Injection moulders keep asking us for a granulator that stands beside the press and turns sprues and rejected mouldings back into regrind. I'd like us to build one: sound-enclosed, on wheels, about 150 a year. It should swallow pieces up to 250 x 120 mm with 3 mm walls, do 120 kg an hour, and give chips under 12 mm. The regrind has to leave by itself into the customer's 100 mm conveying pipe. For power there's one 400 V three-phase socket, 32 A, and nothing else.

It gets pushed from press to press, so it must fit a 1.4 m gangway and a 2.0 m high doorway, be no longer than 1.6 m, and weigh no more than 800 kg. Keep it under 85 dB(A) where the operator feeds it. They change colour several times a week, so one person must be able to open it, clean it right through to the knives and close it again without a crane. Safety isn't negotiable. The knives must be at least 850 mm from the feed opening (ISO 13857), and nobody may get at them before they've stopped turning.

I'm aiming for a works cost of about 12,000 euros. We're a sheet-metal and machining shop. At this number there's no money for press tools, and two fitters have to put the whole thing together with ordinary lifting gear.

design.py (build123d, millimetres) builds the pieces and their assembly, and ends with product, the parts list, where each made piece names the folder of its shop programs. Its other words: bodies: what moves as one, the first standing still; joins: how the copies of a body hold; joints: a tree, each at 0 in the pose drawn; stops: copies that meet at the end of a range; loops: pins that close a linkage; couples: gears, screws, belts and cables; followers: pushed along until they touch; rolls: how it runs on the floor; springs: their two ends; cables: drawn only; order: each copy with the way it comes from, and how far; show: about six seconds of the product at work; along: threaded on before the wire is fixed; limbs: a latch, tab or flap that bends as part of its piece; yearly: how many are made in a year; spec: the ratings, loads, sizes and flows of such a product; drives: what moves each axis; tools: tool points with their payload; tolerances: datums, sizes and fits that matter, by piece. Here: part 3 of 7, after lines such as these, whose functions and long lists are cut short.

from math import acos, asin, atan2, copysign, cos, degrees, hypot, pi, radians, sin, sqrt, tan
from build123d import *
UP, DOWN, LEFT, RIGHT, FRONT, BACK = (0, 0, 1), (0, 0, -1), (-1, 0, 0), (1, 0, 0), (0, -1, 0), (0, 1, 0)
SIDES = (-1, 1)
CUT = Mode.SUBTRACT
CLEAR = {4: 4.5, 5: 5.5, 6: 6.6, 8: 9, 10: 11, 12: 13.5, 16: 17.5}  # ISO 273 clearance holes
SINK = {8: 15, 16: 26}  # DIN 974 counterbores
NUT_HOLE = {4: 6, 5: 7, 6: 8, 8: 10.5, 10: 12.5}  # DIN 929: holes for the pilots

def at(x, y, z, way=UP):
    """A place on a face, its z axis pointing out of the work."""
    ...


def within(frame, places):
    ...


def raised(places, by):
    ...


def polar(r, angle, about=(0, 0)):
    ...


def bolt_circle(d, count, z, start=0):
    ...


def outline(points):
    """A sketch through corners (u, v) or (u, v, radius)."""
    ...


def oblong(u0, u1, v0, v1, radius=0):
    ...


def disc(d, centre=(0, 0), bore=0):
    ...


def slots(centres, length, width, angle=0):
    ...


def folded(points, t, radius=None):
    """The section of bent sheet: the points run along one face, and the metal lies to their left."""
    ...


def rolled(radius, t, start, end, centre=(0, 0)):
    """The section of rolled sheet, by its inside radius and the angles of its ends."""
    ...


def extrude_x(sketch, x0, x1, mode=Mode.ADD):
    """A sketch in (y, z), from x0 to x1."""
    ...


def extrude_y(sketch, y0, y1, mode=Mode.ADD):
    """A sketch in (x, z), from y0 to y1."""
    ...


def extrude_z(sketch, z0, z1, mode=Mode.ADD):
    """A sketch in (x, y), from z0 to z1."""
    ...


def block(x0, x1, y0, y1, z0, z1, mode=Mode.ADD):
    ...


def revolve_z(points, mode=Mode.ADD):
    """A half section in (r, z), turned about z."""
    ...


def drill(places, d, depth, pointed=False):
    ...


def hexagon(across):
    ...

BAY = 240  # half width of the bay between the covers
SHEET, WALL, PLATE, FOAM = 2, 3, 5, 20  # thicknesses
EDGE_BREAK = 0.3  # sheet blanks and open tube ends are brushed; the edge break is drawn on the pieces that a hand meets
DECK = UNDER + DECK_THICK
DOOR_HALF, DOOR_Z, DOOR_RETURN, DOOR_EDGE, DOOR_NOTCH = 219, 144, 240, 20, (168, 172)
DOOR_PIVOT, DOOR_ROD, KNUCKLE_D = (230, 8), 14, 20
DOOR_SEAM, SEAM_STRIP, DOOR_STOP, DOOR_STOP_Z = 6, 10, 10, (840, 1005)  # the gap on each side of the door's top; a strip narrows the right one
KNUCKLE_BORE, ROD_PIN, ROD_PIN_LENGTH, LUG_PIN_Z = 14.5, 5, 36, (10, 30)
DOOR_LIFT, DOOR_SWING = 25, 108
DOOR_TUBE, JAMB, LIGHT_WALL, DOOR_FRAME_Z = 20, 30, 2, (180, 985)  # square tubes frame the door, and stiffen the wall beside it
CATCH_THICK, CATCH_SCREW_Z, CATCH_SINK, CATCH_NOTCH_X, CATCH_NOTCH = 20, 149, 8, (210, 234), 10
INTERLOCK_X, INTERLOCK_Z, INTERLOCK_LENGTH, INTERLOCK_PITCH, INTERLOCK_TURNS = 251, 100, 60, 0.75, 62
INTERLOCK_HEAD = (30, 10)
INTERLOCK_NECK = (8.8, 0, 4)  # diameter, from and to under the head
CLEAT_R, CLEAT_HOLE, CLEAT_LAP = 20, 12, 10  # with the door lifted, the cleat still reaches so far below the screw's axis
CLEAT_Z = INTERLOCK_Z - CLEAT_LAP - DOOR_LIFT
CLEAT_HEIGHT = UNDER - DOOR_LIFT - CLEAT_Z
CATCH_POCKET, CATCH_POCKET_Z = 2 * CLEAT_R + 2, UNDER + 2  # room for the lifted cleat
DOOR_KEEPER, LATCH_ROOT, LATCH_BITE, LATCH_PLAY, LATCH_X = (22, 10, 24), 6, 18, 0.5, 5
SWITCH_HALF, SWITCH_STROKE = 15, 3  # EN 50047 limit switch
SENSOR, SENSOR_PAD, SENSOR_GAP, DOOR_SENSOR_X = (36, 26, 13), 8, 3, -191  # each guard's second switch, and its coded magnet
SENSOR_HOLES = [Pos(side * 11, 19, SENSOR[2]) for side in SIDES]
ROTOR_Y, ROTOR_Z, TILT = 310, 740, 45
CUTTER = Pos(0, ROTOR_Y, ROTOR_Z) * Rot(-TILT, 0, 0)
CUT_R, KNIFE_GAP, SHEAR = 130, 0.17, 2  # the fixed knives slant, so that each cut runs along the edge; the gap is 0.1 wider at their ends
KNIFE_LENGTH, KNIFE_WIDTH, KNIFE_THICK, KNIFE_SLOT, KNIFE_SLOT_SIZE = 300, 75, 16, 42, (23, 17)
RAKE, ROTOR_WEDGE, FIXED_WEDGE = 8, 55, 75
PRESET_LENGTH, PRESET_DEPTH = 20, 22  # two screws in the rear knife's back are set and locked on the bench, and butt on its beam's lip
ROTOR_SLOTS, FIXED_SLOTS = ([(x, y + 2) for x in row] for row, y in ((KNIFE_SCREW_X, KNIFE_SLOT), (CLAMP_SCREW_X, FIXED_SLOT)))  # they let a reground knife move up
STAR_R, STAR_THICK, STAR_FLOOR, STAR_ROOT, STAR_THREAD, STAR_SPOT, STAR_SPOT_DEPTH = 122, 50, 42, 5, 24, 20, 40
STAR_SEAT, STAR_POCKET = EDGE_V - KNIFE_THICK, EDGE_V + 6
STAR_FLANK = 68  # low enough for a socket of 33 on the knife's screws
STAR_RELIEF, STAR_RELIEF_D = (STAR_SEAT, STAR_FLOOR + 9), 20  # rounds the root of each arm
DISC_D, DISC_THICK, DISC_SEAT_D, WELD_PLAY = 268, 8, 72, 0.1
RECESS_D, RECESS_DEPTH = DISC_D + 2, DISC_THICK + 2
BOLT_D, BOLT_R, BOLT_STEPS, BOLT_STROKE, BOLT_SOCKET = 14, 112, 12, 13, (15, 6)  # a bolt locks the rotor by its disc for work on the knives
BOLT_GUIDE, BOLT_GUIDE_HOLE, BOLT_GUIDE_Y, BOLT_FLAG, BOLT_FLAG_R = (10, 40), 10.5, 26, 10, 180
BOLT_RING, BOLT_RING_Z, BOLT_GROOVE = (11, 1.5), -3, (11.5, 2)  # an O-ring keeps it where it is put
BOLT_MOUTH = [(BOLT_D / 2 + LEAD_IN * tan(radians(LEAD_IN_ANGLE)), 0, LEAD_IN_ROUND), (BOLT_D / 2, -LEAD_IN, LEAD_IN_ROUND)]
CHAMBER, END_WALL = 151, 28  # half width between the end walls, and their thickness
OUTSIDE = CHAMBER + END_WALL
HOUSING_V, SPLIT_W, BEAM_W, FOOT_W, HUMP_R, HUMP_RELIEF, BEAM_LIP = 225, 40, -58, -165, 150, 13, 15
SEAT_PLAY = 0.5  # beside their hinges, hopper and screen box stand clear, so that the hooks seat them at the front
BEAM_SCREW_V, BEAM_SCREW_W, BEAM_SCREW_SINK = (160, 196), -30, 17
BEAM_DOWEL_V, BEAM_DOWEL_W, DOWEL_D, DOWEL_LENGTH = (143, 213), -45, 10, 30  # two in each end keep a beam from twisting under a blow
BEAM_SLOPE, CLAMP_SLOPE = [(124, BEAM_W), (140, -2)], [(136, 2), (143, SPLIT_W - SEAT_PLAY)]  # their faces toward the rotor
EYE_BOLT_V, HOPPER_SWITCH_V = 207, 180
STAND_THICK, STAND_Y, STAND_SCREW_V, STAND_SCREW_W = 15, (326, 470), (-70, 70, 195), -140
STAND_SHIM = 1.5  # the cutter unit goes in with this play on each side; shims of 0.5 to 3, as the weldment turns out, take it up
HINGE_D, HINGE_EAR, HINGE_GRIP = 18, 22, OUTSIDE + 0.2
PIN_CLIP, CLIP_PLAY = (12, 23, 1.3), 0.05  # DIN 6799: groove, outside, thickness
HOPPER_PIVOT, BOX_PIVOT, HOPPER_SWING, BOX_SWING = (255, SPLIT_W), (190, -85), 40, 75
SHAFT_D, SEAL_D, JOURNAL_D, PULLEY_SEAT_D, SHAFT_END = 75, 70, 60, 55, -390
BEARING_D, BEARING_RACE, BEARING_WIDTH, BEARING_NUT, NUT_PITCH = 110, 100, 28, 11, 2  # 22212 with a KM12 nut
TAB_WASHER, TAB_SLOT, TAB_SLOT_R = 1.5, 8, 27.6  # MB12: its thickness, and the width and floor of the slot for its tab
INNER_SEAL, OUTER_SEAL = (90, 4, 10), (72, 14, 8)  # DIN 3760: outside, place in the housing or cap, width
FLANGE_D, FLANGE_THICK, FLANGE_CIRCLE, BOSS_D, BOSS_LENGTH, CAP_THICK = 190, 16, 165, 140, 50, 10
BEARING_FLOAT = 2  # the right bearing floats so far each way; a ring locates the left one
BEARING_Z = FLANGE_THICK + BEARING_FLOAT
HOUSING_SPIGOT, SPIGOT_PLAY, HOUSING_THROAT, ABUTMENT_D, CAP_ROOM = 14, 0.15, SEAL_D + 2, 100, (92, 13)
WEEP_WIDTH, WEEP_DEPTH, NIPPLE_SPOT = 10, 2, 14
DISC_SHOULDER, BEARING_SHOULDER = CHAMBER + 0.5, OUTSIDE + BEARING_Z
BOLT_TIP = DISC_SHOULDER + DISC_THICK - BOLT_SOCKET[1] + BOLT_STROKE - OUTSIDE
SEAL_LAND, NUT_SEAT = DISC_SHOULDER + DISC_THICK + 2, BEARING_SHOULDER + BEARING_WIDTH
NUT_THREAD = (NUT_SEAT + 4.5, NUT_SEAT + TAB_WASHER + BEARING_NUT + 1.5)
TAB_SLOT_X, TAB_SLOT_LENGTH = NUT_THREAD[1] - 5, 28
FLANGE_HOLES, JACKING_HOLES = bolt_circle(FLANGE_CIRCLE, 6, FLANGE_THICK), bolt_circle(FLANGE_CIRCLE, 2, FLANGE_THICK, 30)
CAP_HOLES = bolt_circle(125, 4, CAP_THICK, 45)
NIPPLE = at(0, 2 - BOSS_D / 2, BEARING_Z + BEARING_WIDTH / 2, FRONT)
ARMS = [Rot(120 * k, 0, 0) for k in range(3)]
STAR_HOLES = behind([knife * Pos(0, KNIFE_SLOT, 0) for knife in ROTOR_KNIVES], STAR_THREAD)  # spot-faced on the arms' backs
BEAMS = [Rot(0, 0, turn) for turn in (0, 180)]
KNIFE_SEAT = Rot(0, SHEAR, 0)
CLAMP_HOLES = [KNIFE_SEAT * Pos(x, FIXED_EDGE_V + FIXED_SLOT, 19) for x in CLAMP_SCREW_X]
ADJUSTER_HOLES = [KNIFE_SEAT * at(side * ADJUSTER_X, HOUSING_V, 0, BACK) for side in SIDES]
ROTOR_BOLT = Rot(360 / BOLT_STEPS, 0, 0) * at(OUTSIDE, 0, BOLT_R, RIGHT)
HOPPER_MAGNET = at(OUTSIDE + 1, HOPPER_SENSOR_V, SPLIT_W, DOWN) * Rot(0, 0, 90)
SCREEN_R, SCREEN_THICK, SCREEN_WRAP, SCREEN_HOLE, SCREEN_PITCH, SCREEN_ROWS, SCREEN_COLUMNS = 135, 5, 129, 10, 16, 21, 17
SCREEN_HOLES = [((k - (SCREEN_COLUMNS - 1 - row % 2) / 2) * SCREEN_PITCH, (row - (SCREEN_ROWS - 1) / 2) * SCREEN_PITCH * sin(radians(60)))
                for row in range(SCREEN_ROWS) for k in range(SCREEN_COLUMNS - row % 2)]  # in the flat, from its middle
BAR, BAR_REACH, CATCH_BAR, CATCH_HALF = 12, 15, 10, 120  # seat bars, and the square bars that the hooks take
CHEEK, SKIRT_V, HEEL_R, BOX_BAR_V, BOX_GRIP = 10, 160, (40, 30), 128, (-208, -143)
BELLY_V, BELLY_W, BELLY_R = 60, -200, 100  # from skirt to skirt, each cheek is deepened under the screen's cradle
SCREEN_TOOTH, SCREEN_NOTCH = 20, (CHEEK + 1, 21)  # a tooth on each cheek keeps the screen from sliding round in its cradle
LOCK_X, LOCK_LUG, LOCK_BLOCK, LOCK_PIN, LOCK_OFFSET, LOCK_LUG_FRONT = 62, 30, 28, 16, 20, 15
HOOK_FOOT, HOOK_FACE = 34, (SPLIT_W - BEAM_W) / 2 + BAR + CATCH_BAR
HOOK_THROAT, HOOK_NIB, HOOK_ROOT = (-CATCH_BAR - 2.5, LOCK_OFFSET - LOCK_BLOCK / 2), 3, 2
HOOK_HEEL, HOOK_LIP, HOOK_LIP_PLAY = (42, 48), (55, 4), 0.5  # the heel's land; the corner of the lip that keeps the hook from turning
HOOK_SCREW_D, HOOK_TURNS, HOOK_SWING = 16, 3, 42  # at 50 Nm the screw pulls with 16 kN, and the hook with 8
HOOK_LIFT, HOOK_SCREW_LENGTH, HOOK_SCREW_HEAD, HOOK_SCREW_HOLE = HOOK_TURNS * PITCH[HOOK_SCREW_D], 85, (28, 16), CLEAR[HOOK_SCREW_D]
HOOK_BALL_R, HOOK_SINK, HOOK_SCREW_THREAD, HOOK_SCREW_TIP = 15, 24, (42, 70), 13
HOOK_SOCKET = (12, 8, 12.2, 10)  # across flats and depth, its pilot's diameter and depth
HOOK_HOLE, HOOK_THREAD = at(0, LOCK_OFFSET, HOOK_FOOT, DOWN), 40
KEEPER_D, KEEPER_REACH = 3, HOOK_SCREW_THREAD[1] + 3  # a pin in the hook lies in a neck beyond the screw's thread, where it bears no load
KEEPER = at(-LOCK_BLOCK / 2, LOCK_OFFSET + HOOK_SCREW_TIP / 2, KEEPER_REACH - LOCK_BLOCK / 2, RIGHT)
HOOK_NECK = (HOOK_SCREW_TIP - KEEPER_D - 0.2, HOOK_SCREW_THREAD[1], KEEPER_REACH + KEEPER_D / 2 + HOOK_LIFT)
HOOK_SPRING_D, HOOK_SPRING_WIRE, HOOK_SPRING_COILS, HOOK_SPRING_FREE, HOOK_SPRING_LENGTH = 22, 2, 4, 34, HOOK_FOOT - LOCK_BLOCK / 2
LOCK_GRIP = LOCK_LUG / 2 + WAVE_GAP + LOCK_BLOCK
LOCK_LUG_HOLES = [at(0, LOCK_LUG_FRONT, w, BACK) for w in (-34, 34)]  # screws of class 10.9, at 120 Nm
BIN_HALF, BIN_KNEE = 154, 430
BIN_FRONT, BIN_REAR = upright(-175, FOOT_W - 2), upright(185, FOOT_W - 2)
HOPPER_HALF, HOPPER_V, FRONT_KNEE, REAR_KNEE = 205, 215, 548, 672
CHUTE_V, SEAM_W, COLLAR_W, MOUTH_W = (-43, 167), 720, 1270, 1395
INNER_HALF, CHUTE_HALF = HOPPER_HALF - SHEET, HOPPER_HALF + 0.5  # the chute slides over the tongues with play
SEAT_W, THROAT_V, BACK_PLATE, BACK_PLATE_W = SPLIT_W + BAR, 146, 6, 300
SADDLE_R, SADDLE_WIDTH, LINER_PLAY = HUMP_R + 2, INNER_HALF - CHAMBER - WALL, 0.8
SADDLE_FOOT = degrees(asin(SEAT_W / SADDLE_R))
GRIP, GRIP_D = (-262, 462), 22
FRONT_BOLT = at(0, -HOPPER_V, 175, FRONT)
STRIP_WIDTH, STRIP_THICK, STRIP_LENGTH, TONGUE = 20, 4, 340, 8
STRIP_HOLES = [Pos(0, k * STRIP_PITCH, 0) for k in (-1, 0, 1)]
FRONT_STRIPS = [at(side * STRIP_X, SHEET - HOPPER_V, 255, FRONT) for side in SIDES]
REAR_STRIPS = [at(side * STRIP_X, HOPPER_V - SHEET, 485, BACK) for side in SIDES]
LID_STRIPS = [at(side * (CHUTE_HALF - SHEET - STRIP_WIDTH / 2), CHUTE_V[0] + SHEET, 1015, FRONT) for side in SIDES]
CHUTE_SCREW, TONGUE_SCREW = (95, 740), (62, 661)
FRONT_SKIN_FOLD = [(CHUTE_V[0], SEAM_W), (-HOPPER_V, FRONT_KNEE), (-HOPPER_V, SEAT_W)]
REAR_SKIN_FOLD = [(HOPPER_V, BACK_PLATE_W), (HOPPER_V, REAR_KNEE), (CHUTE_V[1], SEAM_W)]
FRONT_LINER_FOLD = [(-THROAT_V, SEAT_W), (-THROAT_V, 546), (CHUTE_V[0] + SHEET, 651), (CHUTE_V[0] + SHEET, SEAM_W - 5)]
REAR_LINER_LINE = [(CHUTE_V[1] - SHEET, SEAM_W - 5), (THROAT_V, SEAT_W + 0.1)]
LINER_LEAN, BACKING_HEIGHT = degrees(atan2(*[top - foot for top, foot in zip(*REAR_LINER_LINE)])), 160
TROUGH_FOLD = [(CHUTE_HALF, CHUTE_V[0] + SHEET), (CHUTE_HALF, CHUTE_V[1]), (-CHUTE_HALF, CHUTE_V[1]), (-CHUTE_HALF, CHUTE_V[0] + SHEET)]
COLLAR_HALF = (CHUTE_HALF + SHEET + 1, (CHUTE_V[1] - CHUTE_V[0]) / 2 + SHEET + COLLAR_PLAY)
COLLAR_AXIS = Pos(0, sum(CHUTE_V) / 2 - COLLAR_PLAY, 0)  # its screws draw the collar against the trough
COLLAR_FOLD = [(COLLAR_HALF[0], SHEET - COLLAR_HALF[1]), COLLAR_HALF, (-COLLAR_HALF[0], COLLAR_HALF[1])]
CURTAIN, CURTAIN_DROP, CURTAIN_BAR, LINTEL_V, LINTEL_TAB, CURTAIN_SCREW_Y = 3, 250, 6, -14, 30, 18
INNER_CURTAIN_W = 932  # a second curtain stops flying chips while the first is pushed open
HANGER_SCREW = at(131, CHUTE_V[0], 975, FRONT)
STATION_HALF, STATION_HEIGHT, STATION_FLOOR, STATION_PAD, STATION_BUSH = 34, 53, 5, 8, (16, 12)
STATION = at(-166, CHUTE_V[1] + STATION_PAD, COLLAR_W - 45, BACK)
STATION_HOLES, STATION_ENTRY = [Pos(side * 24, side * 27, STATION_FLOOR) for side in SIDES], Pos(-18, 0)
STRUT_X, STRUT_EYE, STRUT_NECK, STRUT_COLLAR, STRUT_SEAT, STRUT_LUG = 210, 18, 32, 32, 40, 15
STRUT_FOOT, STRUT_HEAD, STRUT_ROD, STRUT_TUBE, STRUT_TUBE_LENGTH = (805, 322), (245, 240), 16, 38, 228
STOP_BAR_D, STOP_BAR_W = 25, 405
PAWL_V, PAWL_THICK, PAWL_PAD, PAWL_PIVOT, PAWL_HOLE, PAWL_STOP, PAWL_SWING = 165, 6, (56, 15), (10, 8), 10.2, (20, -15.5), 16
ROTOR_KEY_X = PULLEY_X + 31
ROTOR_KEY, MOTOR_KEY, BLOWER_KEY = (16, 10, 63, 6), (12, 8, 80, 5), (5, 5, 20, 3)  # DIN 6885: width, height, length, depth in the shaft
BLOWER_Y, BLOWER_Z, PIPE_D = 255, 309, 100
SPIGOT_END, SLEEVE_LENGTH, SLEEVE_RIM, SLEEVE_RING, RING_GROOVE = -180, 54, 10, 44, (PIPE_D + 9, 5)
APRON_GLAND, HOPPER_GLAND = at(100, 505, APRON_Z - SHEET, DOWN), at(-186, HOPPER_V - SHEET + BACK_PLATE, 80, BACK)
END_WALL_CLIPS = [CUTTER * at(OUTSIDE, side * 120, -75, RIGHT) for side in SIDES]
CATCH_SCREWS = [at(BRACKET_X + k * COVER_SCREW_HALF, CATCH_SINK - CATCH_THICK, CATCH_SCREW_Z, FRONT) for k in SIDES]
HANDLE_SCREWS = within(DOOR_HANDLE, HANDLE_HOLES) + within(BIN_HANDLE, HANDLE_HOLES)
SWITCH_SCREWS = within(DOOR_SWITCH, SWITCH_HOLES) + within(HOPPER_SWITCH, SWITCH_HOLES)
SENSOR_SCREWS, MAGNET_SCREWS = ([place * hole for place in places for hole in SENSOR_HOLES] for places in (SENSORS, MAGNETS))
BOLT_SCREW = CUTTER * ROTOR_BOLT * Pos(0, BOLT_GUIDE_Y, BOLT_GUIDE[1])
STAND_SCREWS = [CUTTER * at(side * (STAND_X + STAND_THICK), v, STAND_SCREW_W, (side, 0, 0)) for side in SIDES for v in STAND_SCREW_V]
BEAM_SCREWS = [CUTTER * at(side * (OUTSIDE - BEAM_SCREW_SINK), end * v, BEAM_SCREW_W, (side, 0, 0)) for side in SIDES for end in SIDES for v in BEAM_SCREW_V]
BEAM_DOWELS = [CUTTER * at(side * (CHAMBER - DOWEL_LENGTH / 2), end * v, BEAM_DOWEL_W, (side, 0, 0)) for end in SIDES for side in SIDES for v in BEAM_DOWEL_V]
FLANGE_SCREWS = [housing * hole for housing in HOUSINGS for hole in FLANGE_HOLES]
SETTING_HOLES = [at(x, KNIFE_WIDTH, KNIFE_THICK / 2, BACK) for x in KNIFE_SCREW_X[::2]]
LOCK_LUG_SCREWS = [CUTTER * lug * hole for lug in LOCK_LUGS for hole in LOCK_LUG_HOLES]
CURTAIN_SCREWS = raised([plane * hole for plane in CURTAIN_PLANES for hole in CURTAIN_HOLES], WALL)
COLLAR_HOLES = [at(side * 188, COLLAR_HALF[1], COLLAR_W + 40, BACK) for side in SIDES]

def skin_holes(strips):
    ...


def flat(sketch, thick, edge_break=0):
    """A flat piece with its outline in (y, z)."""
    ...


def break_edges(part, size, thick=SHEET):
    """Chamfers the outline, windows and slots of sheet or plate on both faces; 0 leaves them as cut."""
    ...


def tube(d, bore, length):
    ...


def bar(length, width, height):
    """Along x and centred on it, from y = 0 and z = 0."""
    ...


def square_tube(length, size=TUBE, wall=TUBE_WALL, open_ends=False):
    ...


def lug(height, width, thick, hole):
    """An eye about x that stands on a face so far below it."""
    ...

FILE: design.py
def make_cleat(edge_break=EDGE_BREAK):  # the interlock screw passes its tongue when the door is shut and down; lifted or swung, it keeps the screw from the switch
    reach, hub, back, tongue = INTERLOCK_X - DOOR_PIVOT[0], 11, ROD_PIN_LENGTH - CLEAT_R, 5
    with BuildPart() as part:
        with BuildSketch() as sketch:
            Circle(CLEAT_R)
            add(oblong(0, CLEAT_R, -CLEAT_R, 0), mode=Mode.INTERSECT)
            add(outline([(-hub, back, 9), (-hub, -CLEAT_R, 9), (0, -CLEAT_R), (0, -tongue), (reach + hub, -tongue), (reach + hub, tongue), (12, tongue, 7), (6, back, 6)]))
            fillet(sketch.vertices().sort_by_distance((CLEAT_R, -tongue, 0))[0], 7)
            Circle(KNUCKLE_BORE / 2, mode=CUT)
        extrude(amount=CLEAT_HEIGHT)
        break_edges(part, edge_break, CLEAT_HEIGHT)
        extrude_y(disc(ROD_PIN, (0, CLEAT_HEIGHT / 2)), -2 * CLEAT_R, back, CUT)
        extrude_y(disc(CLEAT_HOLE, (reach, INTERLOCK_Z - CLEAT_Z)), -CLEAT_R, hub, CUT)
    return part.part


def make_door_keeper():  # z = 0 on its top
    width, thick, height = DOOR_KEEPER
    with BuildPart() as part:
        extrude_y(outline([(0, 0), (0, -height), (width, -height, 4), (width, 0, 4)]), 0, thick)
    return part.part


def make_door_latch():  # about its keeper: its root stops the lifted door, and the ramp on its nose draws the door home
    near, far, crown = -LATCH_PLAY, DOOR_KEEPER[1] + LATCH_PLAY, 18
    foot = -DOOR_LIFT - LATCH_BITE
    return flat(outline([(-LATCH_ROOT, foot), (near, foot, 2), (near, 4, 2), (far, 4, 2), (far, -LATCH_BITE / 2), (far + 4, -LATCH_BITE, 2),
                         (far + 13, -LATCH_BITE, 4), (far + 13, crown, 8), (-LATCH_ROOT, crown)]), PLATE)


def make_door_stop():
    return bar(DOOR_STOP, DOOR_STOP, DOOR_STOP_Z[1] - DOOR_STOP_Z[0])


def make_seam_strip():
    return bar(BAY - DOOR_HALF - DOOR_SEAM, DOOR_RETURN - DOOR_EDGE, SEAM_STRIP)


def make_door_jamb():  # closes the gap behind the door's free edge, and carries the keepers
    return square_tube(DOOR_FRAME_Z[1] - DOOR_Z, JAMB, LIGHT_WALL)


def catch_outline():
    return outline([(170, 163, 2), (170, 119, 2), (234, 119, 4), (238, 84, 12), (268, 86, 12), (310, 103, 20), (441, 120, 12), (441, 163, 4)])


def make_door_catch(edge_break=EDGE_BREAK):
    with BuildPart() as part:
        extrude_y(catch_outline(), -CATCH_THICK, 0)
        break_edges(part, edge_break, CATCH_THICK)
        extrude_z(disc(CATCH_POCKET, DOOR_PIVOT), 0, CATCH_POCKET_Z, CUT)
        block(*CATCH_NOTCH_X, -CATCH_NOTCH, 0, 0, DOOR_NOTCH[1], CUT)
        drill([at(INTERLOCK_X, -CATCH_THICK, INTERLOCK_Z, FRONT)], 10, CATCH_THICK)
        drill(CATCH_SCREWS, CLEAR[8], CATCH_THICK)
        drill(raised(CATCH_SCREWS, CATCH_SINK), SINK[8], CATCH_SINK)
        if edge_break:
            chamfer(part.edges(Select.LAST).filter_by(GeomType.CIRCLE).group_by(Axis.Y)[0], edge_break)
    return part.part


def make_interlock_screw():  # the neck ends its thread; z = 0 under its knurled head
    r, length, rim, height, (root, start, end) = 5, INTERLOCK_LENGTH, INTERLOCK_HEAD[0] / 2, INTERLOCK_HEAD[1], INTERLOCK_NECK
    with BuildPart() as part:
        revolve_z([(0, -length), (r - 1.2, -length), (r, 1.2 - length), (r, -end), (root / 2, -end), (root / 2, -start),
                   (rim - 1, 0), (rim, 1), (rim, height - 1), (rim - 1, height), (0, height)])
    return part.part


# ================================================================ cutter housing
def hump_reliefs():
    """(v, w) of the relief on each side of the hump, which clears the corners of the hopper's seats."""
    return [polar(HUMP_RELIEF / 2 - 0.5, 90 - 40 * side, (side * sqrt(HUMP_R ** 2 - SPLIT_W ** 2), SPLIT_W)) for side in SIDES]


def end_wall_outline():
    ear_v, ear_w = HOPPER_PIVOT
    with BuildSketch(mode=Mode.PRIVATE) as sketch:
        add(outline([(-HOUSING_V, SPLIT_W, 2), (-HOUSING_V, FOOT_W + 55, 5), (55 - HOUSING_V, FOOT_W, 5), (HOUSING_V, FOOT_W, 5), (HOUSING_V, -30, 20),
                     (ear_v + HINGE_EAR, 22, 20), (ear_v + HINGE_EAR, ear_w + HINGE_EAR, HINGE_EAR - 1),
                     (ear_v - HINGE_EAR + 6, ear_w + HINGE_EAR, 16), (ear_v - HINGE_EAR, SPLIT_W - SEAT_PLAY, 8), (0, SPLIT_W - SEAT_PLAY), (0, SPLIT_W)]))
        Circle(HUMP_R)
        with Locations(*hump_reliefs()):
            Circle(HUMP_RELIEF / 2, mode=CUT)
    return sketch.sketch


def end_wall(side):
    faces = sorted((side * CHAMBER, side * OUTSIDE))
    with BuildPart() as part:
        extrude_x(end_wall_outline(), *faces)
        extrude_x(disc(BEARING_D), *faces, CUT)
        drill([at(side * CHAMBER, 0, 0, (-side, 0, 0))], RECESS_D, RECESS_DEPTH)
        for pivot in (HOPPER_PIVOT, BOX_PIVOT):
            extrude_x(disc(HINGE_D, pivot), *faces, CUT)
        own = CUTTER.inverse()
        drill(within(own, FLANGE_SCREWS), 12, FLANGE_THICK + END_WALL)
        drill(within(own, STAND_SCREWS), 16, STAND_THICK + STAND_SHIM + END_WALL)
        drill(within(own, BEAM_SCREWS), CLEAR[16], END_WALL)
        drill(within(own, raised(BEAM_SCREWS, BEAM_SCREW_SINK)), SINK[16], BEAM_SCREW_SINK)
        drill(within(own, raised(BEAM_DOWELS, DOWEL_LENGTH / 2 + END_WALL)), DOWEL_D, END_WALL)
        drill([Pos(sum(faces) / 2, end * EYE_BOLT_V, SPLIT_W) for end in SIDES], 12, 28)  # for DIN 580 eye bolts, which lift the cutter unit
        if side > 0:
            drill(within(own, SWITCH_SCREWS[2:]), 4, 2 * SWITCH_HALF + 14)
            drill(within(own, SENSOR_SCREWS[2:]), 4, SENSOR[2] + 12)
            drill(within(own, END_WALL_CLIPS), 5, 12)
            bore = outline([(0, 1), (BOLT_D, 1), (BOLT_D, 0), *BOLT_MOUTH, (BOLT_D / 2, -END_WALL), (0, -END_WALL)])
            revolve(ROTOR_BOLT * (Plane.XZ * bore), ROTOR_BOLT.z_axis, mode=CUT)
            drill([own * BOLT_SCREW], 8, BOLT_GUIDE[1] + END_WALL)
    return part.part


def make_left_end_wall():
    return end_wall(-1)


def make_right_end_wall():
    return end_wall(1)


def knife_beam(locks):
    seat, lip = -KNIFE_THICK / 2, HOUSING_V - BEAM_LIP
    with BuildPart() as part:
        extrude_x(outline([BEAM_SLOPE[0], (HOUSING_V, BEAM_W), (HOUSING_V, SPLIT_W), (lip, SPLIT_W), (lip, BEAM_SLOPE[1][1]), BEAM_SLOPE[1]]), -CHAMBER, CHAMBER)
        with Locations(KNIFE_SEAT):
            block(-OUTSIDE, OUTSIDE, 0, lip, seat, SPLIT_W, CUT)
        for side in SIDES:
            drill([at(side * CHAMBER, v, BEAM_SCREW_W, (side, 0, 0)) for v in BEAM_SCREW_V], 16, 36)
            drill([at(side * CHAMBER, v, BEAM_DOWEL_W, (side, 0, 0)) for v in BEAM_DOWEL_V], DOWEL_D, DOWEL_LENGTH / 2 + 1)
        drill(CLAMP_HOLES, 16, 63)
        if locks:
            drill(ADJUSTER_HOLES, 8, BEAM_LIP)
            drill(within((CUTTER * BEAMS[1]).inverse(), LOCK_LUG_SCREWS), 12, 52)
        else:
            block(-CHAMBER, CHAMBER, 0, HOUSING_V, BEAM_W + SEAT_PLAY, SPLIT_W - SEAT_PLAY, Mode.INTERSECT)
    return part.part


def make_rear_beam():
    return knife_beam(False)


def make_front_beam():
    return knife_beam(True)


def make_clamp_bar():
    back = HOUSING_V - BEAM_LIP - 1
    with BuildPart() as part:
        extrude_x(outline([*CLAMP_SLOPE[::-1], *[(back, w) for _, w in CLAMP_SLOPE]]), -KNIFE_LENGTH / 2, KNIFE_LENGTH / 2)
        with Locations(KNIFE_SEAT):
            block(-OUTSIDE, OUTSIDE, 0, HOUSING_V, -KNIFE_THICK, KNIFE_THICK / 2, CUT)
        drill(CLAMP_HOLES, CLEAR[16], SPLIT_W)
        drill(raised(CLAMP_HOLES, SPLIT_W), SINK[16], SPLIT_W)
    return part.part


def knife_bevel(wedge):
    """(y, z) of the edge and the heel."""
    return [(0, KNIFE_THICK), (KNIFE_THICK / tan(radians(wedge)), 0)]


def knife(wedge, centres, setting_depth):
    """The edge runs along x at y = 0, in the upper face."""
    with BuildPart() as part:
        extrude_x(outline([*knife_bevel(wedge), (KNIFE_WIDTH, 0), (KNIFE_WIDTH, KNIFE_THICK)]), -KNIFE_LENGTH / 2, KNIFE_LENGTH / 2)
        extrude_z(slots(centres, *KNIFE_SLOT_SIZE, 90), 0, KNIFE_THICK, CUT)
        drill(SETTING_HOLES, 8, setting_depth)
    return part.part


def make_rotor_knife():  # its setting screws are preset on the bench
    return knife(ROTOR_WEDGE, ROTOR_SLOTS, KNIFE_WIDTH - KNIFE_SLOT)


def make_fixed_knife():  # either serves at the rear, where it takes the preset screws
    return knife(FIXED_WEDGE, FIXED_SLOTS, PRESET_DEPTH)


def keyseat(key, shaft_d, z):
    width, height, length, depth = key
    extrude_x(slots([(0, z)], length, width, 90), shaft_d / 2 - depth, shaft_d, CUT)


def shaft_profile():
    """(r, z) along the rotor shaft, from the flywheel's end: bearing seats 60 k6 with DIN 509 undercuts, threads M60 x 2 for KM12 nuts."""
    body, seat, land, journal, stub = (d / 2 for d in (SHAFT_D - WELD_PLAY, DISC_SEAT_D - WELD_PLAY, SEAL_D, JOURNAL_D, PULLEY_SEAT_D))
    undercut, relief, (start, end) = journal - 0.3, journal - 1.5, NUT_THREAD
    half = [(body, DISC_SHOULDER), (seat, DISC_SHOULDER), (seat, SEAL_LAND - 1), (land, SEAL_LAND), (land, BEARING_SHOULDER - 2), (land - 0.7, BEARING_SHOULDER),
            (undercut, BEARING_SHOULDER), (undercut, BEARING_SHOULDER + 1.5), (journal, BEARING_SHOULDER + 2.5), (journal, NUT_SEAT + 1), (relief, NUT_SEAT + 1.5),
            (relief, start - 1), (journal, start), (journal, end - 1.5), (relief, end)]
    return [(stub - 1.5, SHAFT_END), (stub, SHAFT_END + 3), (stub, -end), *[(r, -z) for r, z in half[::-1]], *half]


def centre_holes():
    """(r, z) of the DIN 332 A centre in each end of the rotor shaft."""
    return [[(r, end - side * depth) for r, depth in ((5.3, 0), (2.5, 4.8), (2.5, 9))] for side, end in zip(SIDES, (SHAFT_END, NUT_THREAD[1]))]

def make_rotor_shaft():
    first, second = centre_holes()
    with BuildPart() as part:
        revolve_z([(0, first[-1][1]), *first[::-1], *shaft_profile(), *second, (0, second[-1][1])])
        keyseat(ROTOR_KEY, PULLEY_SEAT_D, ROTOR_KEY_X)
        extrude_x(slots([(0, side * TAB_SLOT_X) for side in SIDES], TAB_SLOT_LENGTH, TAB_SLOT, 90), TAB_SLOT_R, JOURNAL_D, CUT)
    return part.part


def knife_pocket():
    """(v, w) down a knife's seat, across the floor for its setting screws, and up the other side."""
    return [(STAR_SEAT, CUT_R), (STAR_SEAT, STAR_FLOOR), (STAR_POCKET, STAR_FLOOR, STAR_ROOT), (STAR_POCKET, CUT_R)]


def star_outline(stock=0):
    """Three arms without their knife pockets; stock stays on the seats and in the bore."""
    seat = STAR_SEAT + stock
    with BuildSketch(mode=Mode.PRIVATE) as sketch:
        add(disc(2 * STAR_R, bore=SHAFT_D - 2 * stock))
        with PolarLocations(0, len(ARMS)):
            add(outline([(seat, CUT_R), (seat, STAR_FLANK, STAR_ROOT), (CUT_R, STAR_FLANK), (CUT_R, CUT_R)]), mode=CUT)
    return sketch.sketch


def make_rotor_star():
    faces = (-STAR_THICK / 2, STAR_THICK / 2)
    with BuildPart() as part:
        extrude_x(star_outline(), *faces)
        with BuildSketch(mode=Mode.PRIVATE) as pockets:
            with PolarLocations(0, len(ARMS)):
                add(outline(knife_pocket()))
                add(disc(STAR_RELIEF_D, STAR_RELIEF))
        extrude_x(pockets.sketch, *faces, CUT)
        drill(STAR_HOLES, 16, STAR_THREAD)
        drill(raised(STAR_HOLES, STAR_SPOT_DEPTH), STAR_SPOT, STAR_SPOT_DEPTH)
    return part.part


def make_rotor_disc():  # the sockets for the rotor bolt are blind, so that no chips pass
    with BuildPart() as part:
        extrude_z(disc(DISC_D, bore=DISC_SEAT_D), 0, DISC_THICK)
        drill(bolt_circle(2 * BOLT_R, BOLT_STEPS, DISC_THICK), *BOLT_SOCKET)
    return part.part


def make_rotor_bolt():
    r, root, top = BOLT_D / 2 - 0.04, BOLT_GROOVE[0] / 2, BOLT_GUIDE[1] + 4
    start, end = (BOLT_RING_Z + side * BOLT_GROOVE[1] / 2 for side in SIDES)
    with BuildPart() as part:
        revolve_z([(0, BOLT_TIP), (r - 0.5, BOLT_TIP), (r, BOLT_TIP + 0.5), (r, start), (root, start), (root, end), (r, end), (r, top), (0, top)])
    return part.part


def make_bolt_flag():  # pushed in, it keeps the hopper from shutting; the shut hopper keeps it from being pushed in
    tip, side = BOLT_R - BOLT_FLAG_R, BOLT_GUIDE_Y + 13
    with BuildPart() as part:
        extrude_z(outline([(14, -15, 10), (14, side, 10), (-14, side, 10), (tip, 15, 8), (tip, -15, 8)]), BOLT_GUIDE[1] - BOLT_FLAG, BOLT_GUIDE[1])
        drill([Pos(0, 0, BOLT_GUIDE[1])], BOLT_D, BOLT_FLAG)
        drill([Pos(0, BOLT_GUIDE_Y, BOLT_GUIDE[1])], BOLT_GUIDE_HOLE, BOLT_FLAG)
    return part.part


def make_bearing_housing():  # seats 110 H7 and 90 H8
    spigot, bore, throat, rim, boss, (seal, floor, width) = (BEARING_D - SPIGOT_PLAY) / 2, BEARING_D / 2, HOUSING_THROAT / 2, FLANGE_D / 2, BOSS_D / 2, INNER_SEAL
    with BuildPart() as part:
        revolve_z([(throat, -HOUSING_SPIGOT), (spigot - 1, -HOUSING_SPIGOT), (spigot, 2 - HOUSING_SPIGOT), (spigot, 0), (rim - 1, 0), (rim, 1),
                   (rim, FLANGE_THICK - 1), (rim - 1, FLANGE_THICK), (boss, FLANGE_THICK, 2), (boss, BOSS_LENGTH - 1), (boss - 1, BOSS_LENGTH),
                   (bore + 0.7, BOSS_LENGTH), (bore, BOSS_LENGTH - 1.2), (bore, FLANGE_THICK), (ABUTMENT_D / 2, FLANGE_THICK), (ABUTMENT_D / 2, floor + width),
                   (seal / 2 + 0.5, floor + width), (seal / 2, floor + width - 1.5), (seal / 2, floor), (throat, floor)])
        drill(FLANGE_HOLES, CLEAR[12], FLANGE_THICK)
        drill(JACKING_HOLES, 12, FLANGE_THICK)  # two of its screws jack it off, with its bearing
        drill(raised(CAP_HOLES, BOSS_LENGTH - CAP_THICK), 6, 15)
        drill(raised([NIPPLE], 3), NIPPLE_SPOT, 3)
        drill([NIPPLE], 6, 15)
        block(-WEEP_WIDTH / 2, WEEP_WIDTH / 2, 0, FLANGE_D, -HOUSING_SPIGOT, WEEP_DEPTH, CUT)  # weep slot: dust leaves ahead of the seal
    return part.part


def make_locating_ring():
    return tube(BEARING_D - 1, ABUTMENT_D, BEARING_FLOAT)


def bearing_cap(spigot, height, middle):
    r, rim, (room, depth) = (BEARING_D - SPIGOT_PLAY) / 2, BOSS_D / 2, CAP_ROOM
    with BuildPart() as part:
        revolve_z([(ABUTMENT_D / 2, -spigot), (r - 0.5, -spigot), (r, 0.5 - spigot), (r, 0), (rim, 0), (rim, CAP_THICK - 1), (rim - 1, CAP_THICK),
                   (53, CAP_THICK, 1), (53, height - 2), (51, height), *middle, (room / 2, depth, 1), (room / 2, 0), (ABUTMENT_D / 2, 0)])
        drill(CAP_HOLES, CLEAR[6], CAP_THICK)
    return part.part


def make_drive_cap():  # locates its bearing
    (seal, start, width), throat = OUTER_SEAL, PULLEY_SEAT_D / 2 + 1.5
    floor, height = start + width, start + width + 3
    return bearing_cap(BOSS_LENGTH - BEARING_Z - BEARING_WIDTH, height,
                       [(throat, height), (throat, floor), (seal / 2, floor), (seal / 2, start), (seal / 2 + 0.5, CAP_ROOM[1])])


def make_blind_cap():  # its bearing floats
    return bearing_cap(BOSS_LENGTH - BEARING_Z - BEARING_WIDTH - BEARING_FLOAT, CAP_ROOM[1] + 4, [(0, CAP_ROOM[1] + 4), (0, CAP_ROOM[1])])


def pin_profile(d, grip, clip):
    """(r, z) along a pin with a DIN 6799 groove at that distance on each side of its middle."""
    r, root, land = d / 2 - 0.03, clip[0] / 2, grip + clip[2] + CLIP_PLAY
    half = [(r, grip), (root, grip), (root, land), (r, land), (r, land + 2.5), (r - 0.5, land + 3), (0, land + 3)]
    return [(u, -z) for u, z in half[::-1]] + half


def clipped_pin(d, grip, clip):
    with BuildPart() as part:
        revolve_z(pin_profile(d, grip, clip))
    return part.part


def make_hinge_shaft():
    return clipped_pin(HINGE_D, HINGE_GRIP, PIN_CLIP)


# ================================================================ locks, screen box and bin
def make_lock_lug():
    with BuildPart() as part:
        block(-LOCK_LUG / 2, LOCK_LUG / 2, -BAR_REACH, LOCK_LUG_FRONT, -46, 46)
        extrude_x(disc(LOCK_PIN), -LOCK_LUG, LOCK_LUG, CUT)
        drill(LOCK_LUG_HOLES, CLEAR[12], BAR_REACH + LOCK_LUG_FRONT)
    return part.part


def make_lock_pin():
    return clipped_pin(LOCK_PIN, LOCK_GRIP, PIN_CLIP)


def make_swivel_block():
    half = LOCK_BLOCK / 2
    with BuildPart() as part:
        extrude_x(outline([(-half, -half, half - 1), (HOOK_HEEL[1], -half, 6), (HOOK_HEEL[1], half), (-half, half, half - 1)]), -half, half)
        extrude_x(disc(LOCK_PIN), -half, half, CUT)
        with Locations(at(0, LOCK_OFFSET, -half, DOWN)):
            CounterSinkHole(HOOK_SCREW_HOLE / 2, HOOK_SINK / 2, LOCK_BLOCK, counter_sink_angle=90)
    return part.part


def make_hook():
    half, (nib, back), top = LOCK_BLOCK / 2, HOOK_THROAT, HOOK_FACE + 14
    heel, guide, (spine, toe) = HOOK_HEEL[0], HOOK_HEEL[1] + HOOK_LIP_PLAY, HOOK_LIP
    with BuildPart() as part:
        extrude_x(outline([(back, HOOK_FOOT), (heel, HOOK_FOOT, HOOK_ROOT), (heel, half), (guide, half), (guide, toe), (spine, toe), (spine, HOOK_FOOT + 20),
                           (LOCK_OFFSET + 8, top), (-18, top),
                           (-18, HOOK_FACE - HOOK_NIB), (nib, HOOK_FACE - HOOK_NIB), (nib, HOOK_FACE, HOOK_ROOT), (back, HOOK_FACE, HOOK_ROOT)]), -half, half)
        drill([HOOK_HOLE], HOOK_SCREW_D, HOOK_THREAD)
        drill(raised([KEEPER], LOCK_BLOCK), KEEPER_D, LOCK_BLOCK)
    return part.part


def make_hook_screw():  # z = 0 on the block, in whose countersink the ball under its knurled head seats
    r, tip, rim, height, length = HOOK_SCREW_D / 2, HOOK_SCREW_TIP / 2, HOOK_SCREW_HEAD[0] / 2, HOOK_SCREW_HEAD[1], HOOK_SCREW_LENGTH
    (root, start, end), (across, depth, pilot, pilot_depth) = HOOK_NECK, HOOK_SOCKET
    centre = (0, HOOK_BALL_R * sqrt(2) - HOOK_SINK / 2)
    with BuildPart() as part:
        with BuildSketch(Plane.XZ):
            with BuildLine():
                ball = ThreePointArc(*[polar(HOOK_BALL_R, -degrees(acos(u / HOOK_BALL_R)), centre) for u in (r, (r + rim) / 2, rim)])
                Polyline(ball @ 1, (rim, height - 1), (rim - 1, height), (0, height), (0, -length), (tip - 0.5, -length), (tip, 0.5 - length), (tip, -end),
                         (root / 2, -end), (root / 2, -start), (tip, -start), (r, r - tip - start), ball @ 0)
            make_face()
        revolve(axis=Axis.Z)
        extrude_z(hexagon(across), height - depth, height, CUT)
        drill([Pos(0, 0, height)], pilot, pilot_depth)
    return part.part


def make_hook_spring():  # the room of its coils as fitted
    return tube(HOOK_SPRING_D, HOOK_SPRING_D - 2 * HOOK_SPRING_WIRE, HOOK_SPRING_LENGTH)


def make_screen():
    holes = [Rot(degrees(arc / (SCREEN_R + SCREEN_THICK / 2)), 0, 0) * at(x, 0, 1 - SCREEN_R) for x, arc in SCREEN_HOLES]
    notch = degrees(SCREEN_NOTCH[1] / (2 * SCREEN_R + SCREEN_THICK))
    with BuildPart() as part:
        extrude_x(rolled(SCREEN_R, SCREEN_THICK, 270 - SCREEN_WRAP / 2, 270 + SCREEN_WRAP / 2), -KNIFE_LENGTH / 2, KNIFE_LENGTH / 2)
        for end in (-KNIFE_LENGTH / 2, KNIFE_LENGTH / 2 - SCREEN_NOTCH[0]):
            extrude_x(rolled(SCREEN_R - 1, SCREEN_THICK + 2, 270 - notch, 270 + notch), end, end + SCREEN_NOTCH[0], CUT)
        drill(holes, SCREEN_HOLE, SCREEN_THICK + 2)
    return part.part


def make_box_cheek():
    top, foot, (v, w) = BEAM_W - BAR, FOOT_W + 2, BOX_PIVOT
    heel = [polar(r, degrees(asin((BEAM_W + SEAT_PLAY - w) / r)) - BOX_SWING, BOX_PIVOT) for r in HEEL_R]  # lies flat on the rear beam when the box is down
    belly = [(-SKIRT_V, foot, 30), (-BELLY_V, BELLY_W, BELLY_R), (BELLY_V, BELLY_W, BELLY_R), (SKIRT_V, foot)]
    with BuildPart() as part:
        extrude_x(outline([(-HOUSING_V, top), (-HOUSING_V, foot, 15), *belly, *heel, (v + 16, w + 20, 12), (v - 14, w + 20, 8), (v - 22, top)]), 0, CHEEK)
        extrude_x(disc(2 * (SCREEN_R + SCREEN_THICK) + 0.3), 0, CHEEK, CUT)
        block(0, CHEEK, -SCREEN_TOOTH / 2, SCREEN_TOOTH / 2, foot, -SCREEN_R)
        extrude_x(disc(HINGE_D, BOX_PIVOT), 0, CHEEK, CUT)
    return part.part


def make_box_grip():  # one hand raises the box off the hooks' nibs and lowers it, the other swings the hooks
    return tube(GRIP_D, GRIP_D - 2 * SHEET, KNIFE_LENGTH - 2 * CHEEK)


def make_box_front_bar():
    return bar(KNIFE_LENGTH, HOUSING_V + BAR_REACH - BOX_BAR_V, BAR)


def make_box_rear_bar():
    return bar(KNIFE_LENGTH, 35, BAR)


def make_box_skirt():
    return bar(KNIFE_LENGTH - 2 * CHEEK, WALL, BEAM_W - BAR - FOOT_W - 2)


def make_catch_bar():
    return bar(2 * CATCH_HALF, CATCH_BAR, CATCH_BAR)


def trough_fold():
    """Two slopes that touch the round bottom about the spigot."""
    r, centre, knee = PIPE_D / 2 + SHEET, (BLOWER_Y, BLOWER_Z), (BIN_FRONT[0], BIN_KNEE)
    front, rear = (degrees(atan2(z - BLOWER_Z, y - BLOWER_Y) + way * acos(r / hypot(y - BLOWER_Y, z - BLOWER_Z))) for (y, z), way in ((knee, 1), (BIN_REAR, -1)))
    wrap = (rear - front) % 360
    return [knee, polar(r / cos(radians(wrap / 2)), front + wrap / 2, centre), BIN_REAR]


def make_bin_trough():
    with BuildPart() as part:
        extrude_x(folded(trough_fold(), SHEET, PIPE_D / 2), -BIN_HALF, BIN_HALF)
    return part.part


def bin_side(outlet):
    with BuildPart() as part:
        extrude_x(outline([(BIN_FRONT[0], DECK), (BIN_REAR[0], DECK, 5), BIN_REAR, BIN_FRONT]), 0, SHEET)
        if outlet:
            extrude_x(disc(PIPE_D - 2 * SHEET, (BLOWER_Y, BLOWER_Z)), 0, SHEET, CUT)
    return part.part


def make_bin_outlet_side():
    return bin_side(True)


def make_bin_blind_side():
    return bin_side(False)


def make_bin_front():
    with BuildPart() as part:
        block(-BIN_HALF - SHEET, BIN_HALF + SHEET, BIN_FRONT[0] - SHEET, BIN_FRONT[0], DECK + 2, BIN_FRONT[1])
        drill(HANDLE_SCREWS[2:], CLEAR[6], SHEET)
    return part.part


def make_bin_spigot():
    return tube(PIPE_D, PIPE_D - 2 * SHEET, -SPIGOT_END - BIN_HALF - SHEET)


def make_coupling_sleeve():
    bore, groove, r, rim = PIPE_D / 2 + 0.5, RING_GROOVE[0] / 2, PIPE_D / 2 + 7.5, PIPE_D / 2 + 16
    start, end = (SLEEVE_RING + side * RING_GROOVE[1] / 2 for side in SIDES)
    with BuildPart() as part:
        revolve_z([(bore + 1.5, 0), (rim - 1, 0), (rim, 1), (rim, SLEEVE_RIM), (r, SLEEVE_RIM + 2), (r, SLEEVE_LENGTH - 1), (r - 1, SLEEVE_LENGTH),
                   (bore + 0.5, SLEEVE_LENGTH), (bore, SLEEVE_LENGTH - 1.5), (bore, end), (groove, end), (groove, start), (bore, start), (bore, SLEEVE_RIM / 2)])
    return part.part


# ================================================================ hopper and chute
def hopper_plate(inset, arch):
    knee, end, radius = inset * tan(radians(22.5)), inset * sqrt(2), 2 * SHEET - inset
    with BuildSketch(mode=Mode.PRIVATE) as sketch:
        add(outline([(inset - HOPPER_V, SEAT_W), (HOPPER_V - inset, SEAT_W), (HOPPER_V - inset, REAR_KNEE - knee, radius), (CHUTE_V[1] - end, SEAM_W),
                     (CHUTE_V[0] + end, SEAM_W), (inset - HOPPER_V, FRONT_KNEE - knee, radius)]))
        Circle(arch, mode=CUT)
    return sketch.sketch


def make_hopper_side(edge_break=EDGE_BREAK):
    with BuildPart() as part:
        extrude_x(hopper_plate(0, SADDLE_R), 0, SHEET)
        extrude_x(disc(CLEAR[6], TONGUE_SCREW), 0, SHEET, CUT)
        break_edges(part, edge_break)
    return part.part


def make_side_liner():  # its toes close the corners between the seats and the end wall's hump
    arch, seat = HUMP_R + LINER_PLAY, THROAT_V + 1
    with BuildSketch(mode=Mode.PRIVATE) as toes:
        add(oblong(-seat, seat, hump_reliefs()[0][1] - HUMP_RELIEF / 2 + 2 * LINER_PLAY, SEAT_W))
        Circle(arch, mode=CUT)
    with BuildPart() as part:
        extrude_x(hopper_plate(SHEET, arch), 0, WALL)
        extrude_x(toes.sketch, 0, WALL)
    return part.part


def make_front_liner():
    with BuildPart() as part:
        extrude_x(folded(FRONT_LINER_FOLD, WALL), -CHAMBER, CHAMBER)
    return part.part


def make_rear_liner():
    with BuildPart() as part:
        extrude_x(folded(REAR_LINER_LINE, WALL), -CHAMBER, CHAMBER)
    return part.part


def make_liner_backing():  # takes what the knives drive against the rear liner
    return bar(2 * CHAMBER, BAR, BACKING_HEIGHT)


def make_front_skin(edge_break=EDGE_BREAK):
    with BuildPart() as part:
        extrude_x(folded(FRONT_SKIN_FOLD, SHEET), 0.3 - INNER_HALF, INNER_HALF - 0.3)
        drill(skin_holes(FRONT_STRIPS), CLEAR[4], SHEET)
        drill([FRONT_BOLT], CLEAR[10], SHEET)
        break_edges(part, edge_break)
    return part.part


def make_rear_skin(edge_break=EDGE_BREAK):
    with BuildPart() as part:
        extrude_x(folded(REAR_SKIN_FOLD, SHEET), 0.3 - INNER_HALF, INNER_HALF - 0.3)
        drill(skin_holes(REAR_STRIPS), CLEAR[4], SHEET)
        break_edges(part, edge_break)
    return part.part


def make_back_plate(edge_break=EDGE_BREAK):
    with BuildPart() as part:
        block(-INNER_HALF, INNER_HALF, HOPPER_V - SHEET, HOPPER_V - SHEET + BACK_PLATE, SEAT_W, BACK_PLATE_W)
        drill([HOPPER_GLAND], 16, BACK_PLATE)  # EN 60423, M16 x 1.5
        break_edges(part, edge_break, BACK_PLATE)
    return part.part


def make_front_seat():
    half = [(HOPPER_HALF, -THROAT_V - 1), (HOPPER_HALF, -HOUSING_V), (CATCH_HALF + BAR_REACH, -HOUSING_V), (CATCH_HALF, -HOUSING_V - BAR_REACH)]
    with BuildPart() as part:
        extrude_z(outline(half + [(-x, v) for x, v in half[::-1]]), 0, BAR)
        drill(within(Pos(0, 0, -SPLIT_W) * HOPPER_MAGNET, SENSOR_HOLES), 4, SENSOR[2] + BAR)
    return part.part


def make_rear_seat():
    return bar(2 * HOPPER_HALF, HOUSING_V - THROAT_V - 1, BAR)


def make_saddle():  # closes the double wall over the end wall
    return flat(rolled(SADDLE_R, SHEET, SADDLE_FOOT, 180 - SADDLE_FOOT), SADDLE_WIDTH)


def make_hinge_lug():
    (v, w), back = HOPPER_PIVOT, HOPPER_V - SHEET + BACK_PLATE
    with BuildPart() as part:
        extrude_x(outline([(back, SEAT_W), (HOUSING_V, SEAT_W), (HOUSING_V, w + 1), (v - 12, w - HINGE_EAR, 18), (v + HINGE_EAR, w - HINGE_EAR, 20),
                           (v + HINGE_EAR, w + 16, 20), (back + 6, 100), (back, 100)]), 0, STAND_THICK)
        extrude_x(disc(HINGE_D, HOPPER_PIVOT), 0, STAND_THICK, CUT)
    return part.part


def make_strut_head_lug():
    return lug(STRUT_HEAD[0] - HOPPER_V + SHEET - BACK_PLATE, 32, STRUT_LUG, 12)


def make_catch_pad():
    half, thick = PAWL_PAD[0] / 2, PAWL_PAD[1]
    with BuildPart() as part:
        extrude_x(oblong(-half, half, -half, half, 6), 0, thick)
        extrude_x(disc(8), 0, thick, CUT)
        extrude_x(disc(ROD_PIN, PAWL_STOP), 0, thick, CUT)
    return part.part


def make_hopper_catch():  # its ramp rides over the stop bar, and its weight hooks it under; lifting its tail frees the hopper
    face, throat, front, hub, tail = HOPPER_V + STOP_BAR_D + 1 - PAWL_V, STOP_BAR_D / 2 + 1.5, PAWL_STOP[1] + ROD_PIN / 2, 13, 105
    with BuildPart() as part:
        extrude_x(outline([(-hub, front, 12), (28, front, 4), (44, throat, 6), (face, throat, 6), (face, -6), (face + 1.5, -6), (face + 13, 12, 4), (face + 13, 32, 10),
                           (7, 32, 10), (7, tail, 9), (-hub, tail, 9)]), -1 - PAWL_THICK, -1)
        extrude_x(disc(PAWL_HOLE), -PAWL_PIVOT[1], 0, CUT)
    return part.part


def make_screw_strip():
    with BuildPart() as part:
        block(-STRIP_WIDTH / 2, STRIP_WIDTH / 2, -STRIP_LENGTH / 2, STRIP_LENGTH / 2, -STRIP_THICK, 0)
        drill(STRIP_HOLES, 4, STRIP_THICK)
    return part.part


def make_tongue():  # the chute slides over it
    roof, floor = CHUTE_V[0] + SHEET + 0.5, CHUTE_V[1] - 2 * SHEET
    with BuildPart() as part:
        extrude_x(oblong(roof, floor, 640, 800, 10), 0, TONGUE)
        extrude_x(disc(8, CHUTE_SCREW), 0, TONGUE, CUT)
        extrude_x(disc(6, TONGUE_SCREW), 0, TONGUE, CUT)
    return part.part


def make_skin_post():
    with BuildPart() as part:
        extrude_z(disc(20), THROAT_V + WALL - HOPPER_V, -SHEET)
        drill([Pos(0, 0, -SHEET)], 10, 24)
    return part.part


def make_grip_cheek(edge_break=EDGE_BREAK):
    v, w = GRIP
    return flat(outline([(v - 14, w - 16, 12), (-172, 438, 14), (-172, FRONT_KNEE - 2, 10), (-HOPPER_V, FRONT_KNEE - 2, 10), (v - 14, w + 10, 12)]), WALL, edge_break)


def make_grip():
    return tube(GRIP_D, GRIP_D - 2 * SHEET, 2 * HOPPER_HALF)


def make_hopper_side_lining():
    return flat(outline([(-205, 160), (205, 160), (205, 665), (160, 710), (-35, 710), (-205, 540)]), FOAM)


def make_hopper_wall_lining():
    return bar(2 * CHAMBER - 6, FOAM, 340)


def make_chute_trough(edge_break=EDGE_BREAK):
    with BuildPart() as part:
        extrude_z(folded(TROUGH_FOLD, SHEET), SEAM_W, MOUTH_W)
        extrude_x(disc(CLEAR[8], CHUTE_SCREW), -CHUTE_HALF, CHUTE_HALF, CUT)
        drill(within(COLLAR_AXIS, COLLAR_HOLES), NUT_HOLE[4], 2 * SHEET)
        drill([STATION * STATION_ENTRY], *STATION_BUSH)
        break_edges(part, edge_break)
    return part.part


def make_station_pad():
    with BuildPart() as part:
        extrude_z(oblong(-STATION_HALF, STATION_HALF, -STATION_HALF, STATION_HALF, 6), -STATION_PAD, 0)
        drill(STATION_HOLES, 4, STATION_FLOOR + STATION_PAD)
        drill([STATION_ENTRY], *STATION_BUSH)
    return part.part


def make_chute_lid(edge_break=EDGE_BREAK):
    with BuildPart() as part:
        block(-CHUTE_HALF, CHUTE_HALF, CHUTE_V[0], CHUTE_V[0] + SHEET, SEAM_W, MOUTH_W)
        drill([*skin_holes(LID_STRIPS), HANGER_SCREW], CLEAR[4], SHEET)
        break_edges(part, edge_break)
    return part.part


def make_chute_liner():
    return flat(oblong(CHUTE_V[0] + SHEET, CHUTE_V[1] - SHEET, SEAM_W, MOUTH_W), WALL)


def make_chute_lining():
    return flat(oblong(CHUTE_V[0] + 8, CHUTE_V[1] - 8, SEAM_W + 5, MOUTH_W - 5), FOAM)


def collar_half(holes, edge_break):
    with BuildPart() as part:
        extrude_z(folded(COLLAR_FOLD, SHEET), COLLAR_W, MOUTH_W + WALL)
        if holes:
            drill(holes, CLEAR[4], SHEET)
        break_edges(part, edge_break)
    return part.part


def make_upper_collar(edge_break=EDGE_BREAK):
    return collar_half([], edge_break)


def make_lower_collar(edge_break=EDGE_BREAK):
    return collar_half(COLLAR_HOLES, edge_break)


def make_mouth_plate(edge_break=EDGE_BREAK):
    x, v = (half - SHEET for half in COLLAR_HALF)
    with BuildPart() as part:
        extrude_z(COLLAR_AXIS * oblong(-x, x, -v, v, 3), 0, WALL)
        extrude_z(oblong(4 - CHAMBER, CHAMBER - 4, LINTEL_V - 5, CHUTE_V[1] - 10, 8), 0, WALL, CUT)
        extrude_x(folded([(LINTEL_V - 5, 0), (LINTEL_V, 0), polar(LINTEL_TAB, -TILT, (LINTEL_V, 0))], WALL), 14 - CHAMBER, CHAMBER - 14)
        drill(within((CUTTER * Pos(0, 0, MOUTH_W)).inverse(), CURTAIN_SCREWS), CLEAR[6], WALL)
        break_edges(part, edge_break, WALL)
    return part.part


def make_curtain_hanger():
    roof = CHUTE_V[0] + SHEET
    knee = INNER_CURTAIN_W + (LINTEL_V - roof) * tan(radians(TILT))
    with BuildPart() as part:
        extrude_x(folded([(roof, knee + LINTEL_TAB), (roof, knee), polar(LINTEL_TAB, -TILT, (LINTEL_V, INNER_CURTAIN_W))], WALL), -CHAMBER, CHAMBER)
        drill(within(CUTTER.inverse(), CURTAIN_SCREWS), CLEAR[6], WALL)
        drill([HANGER_SCREW], 4, SHEET + WALL)
    return part.part
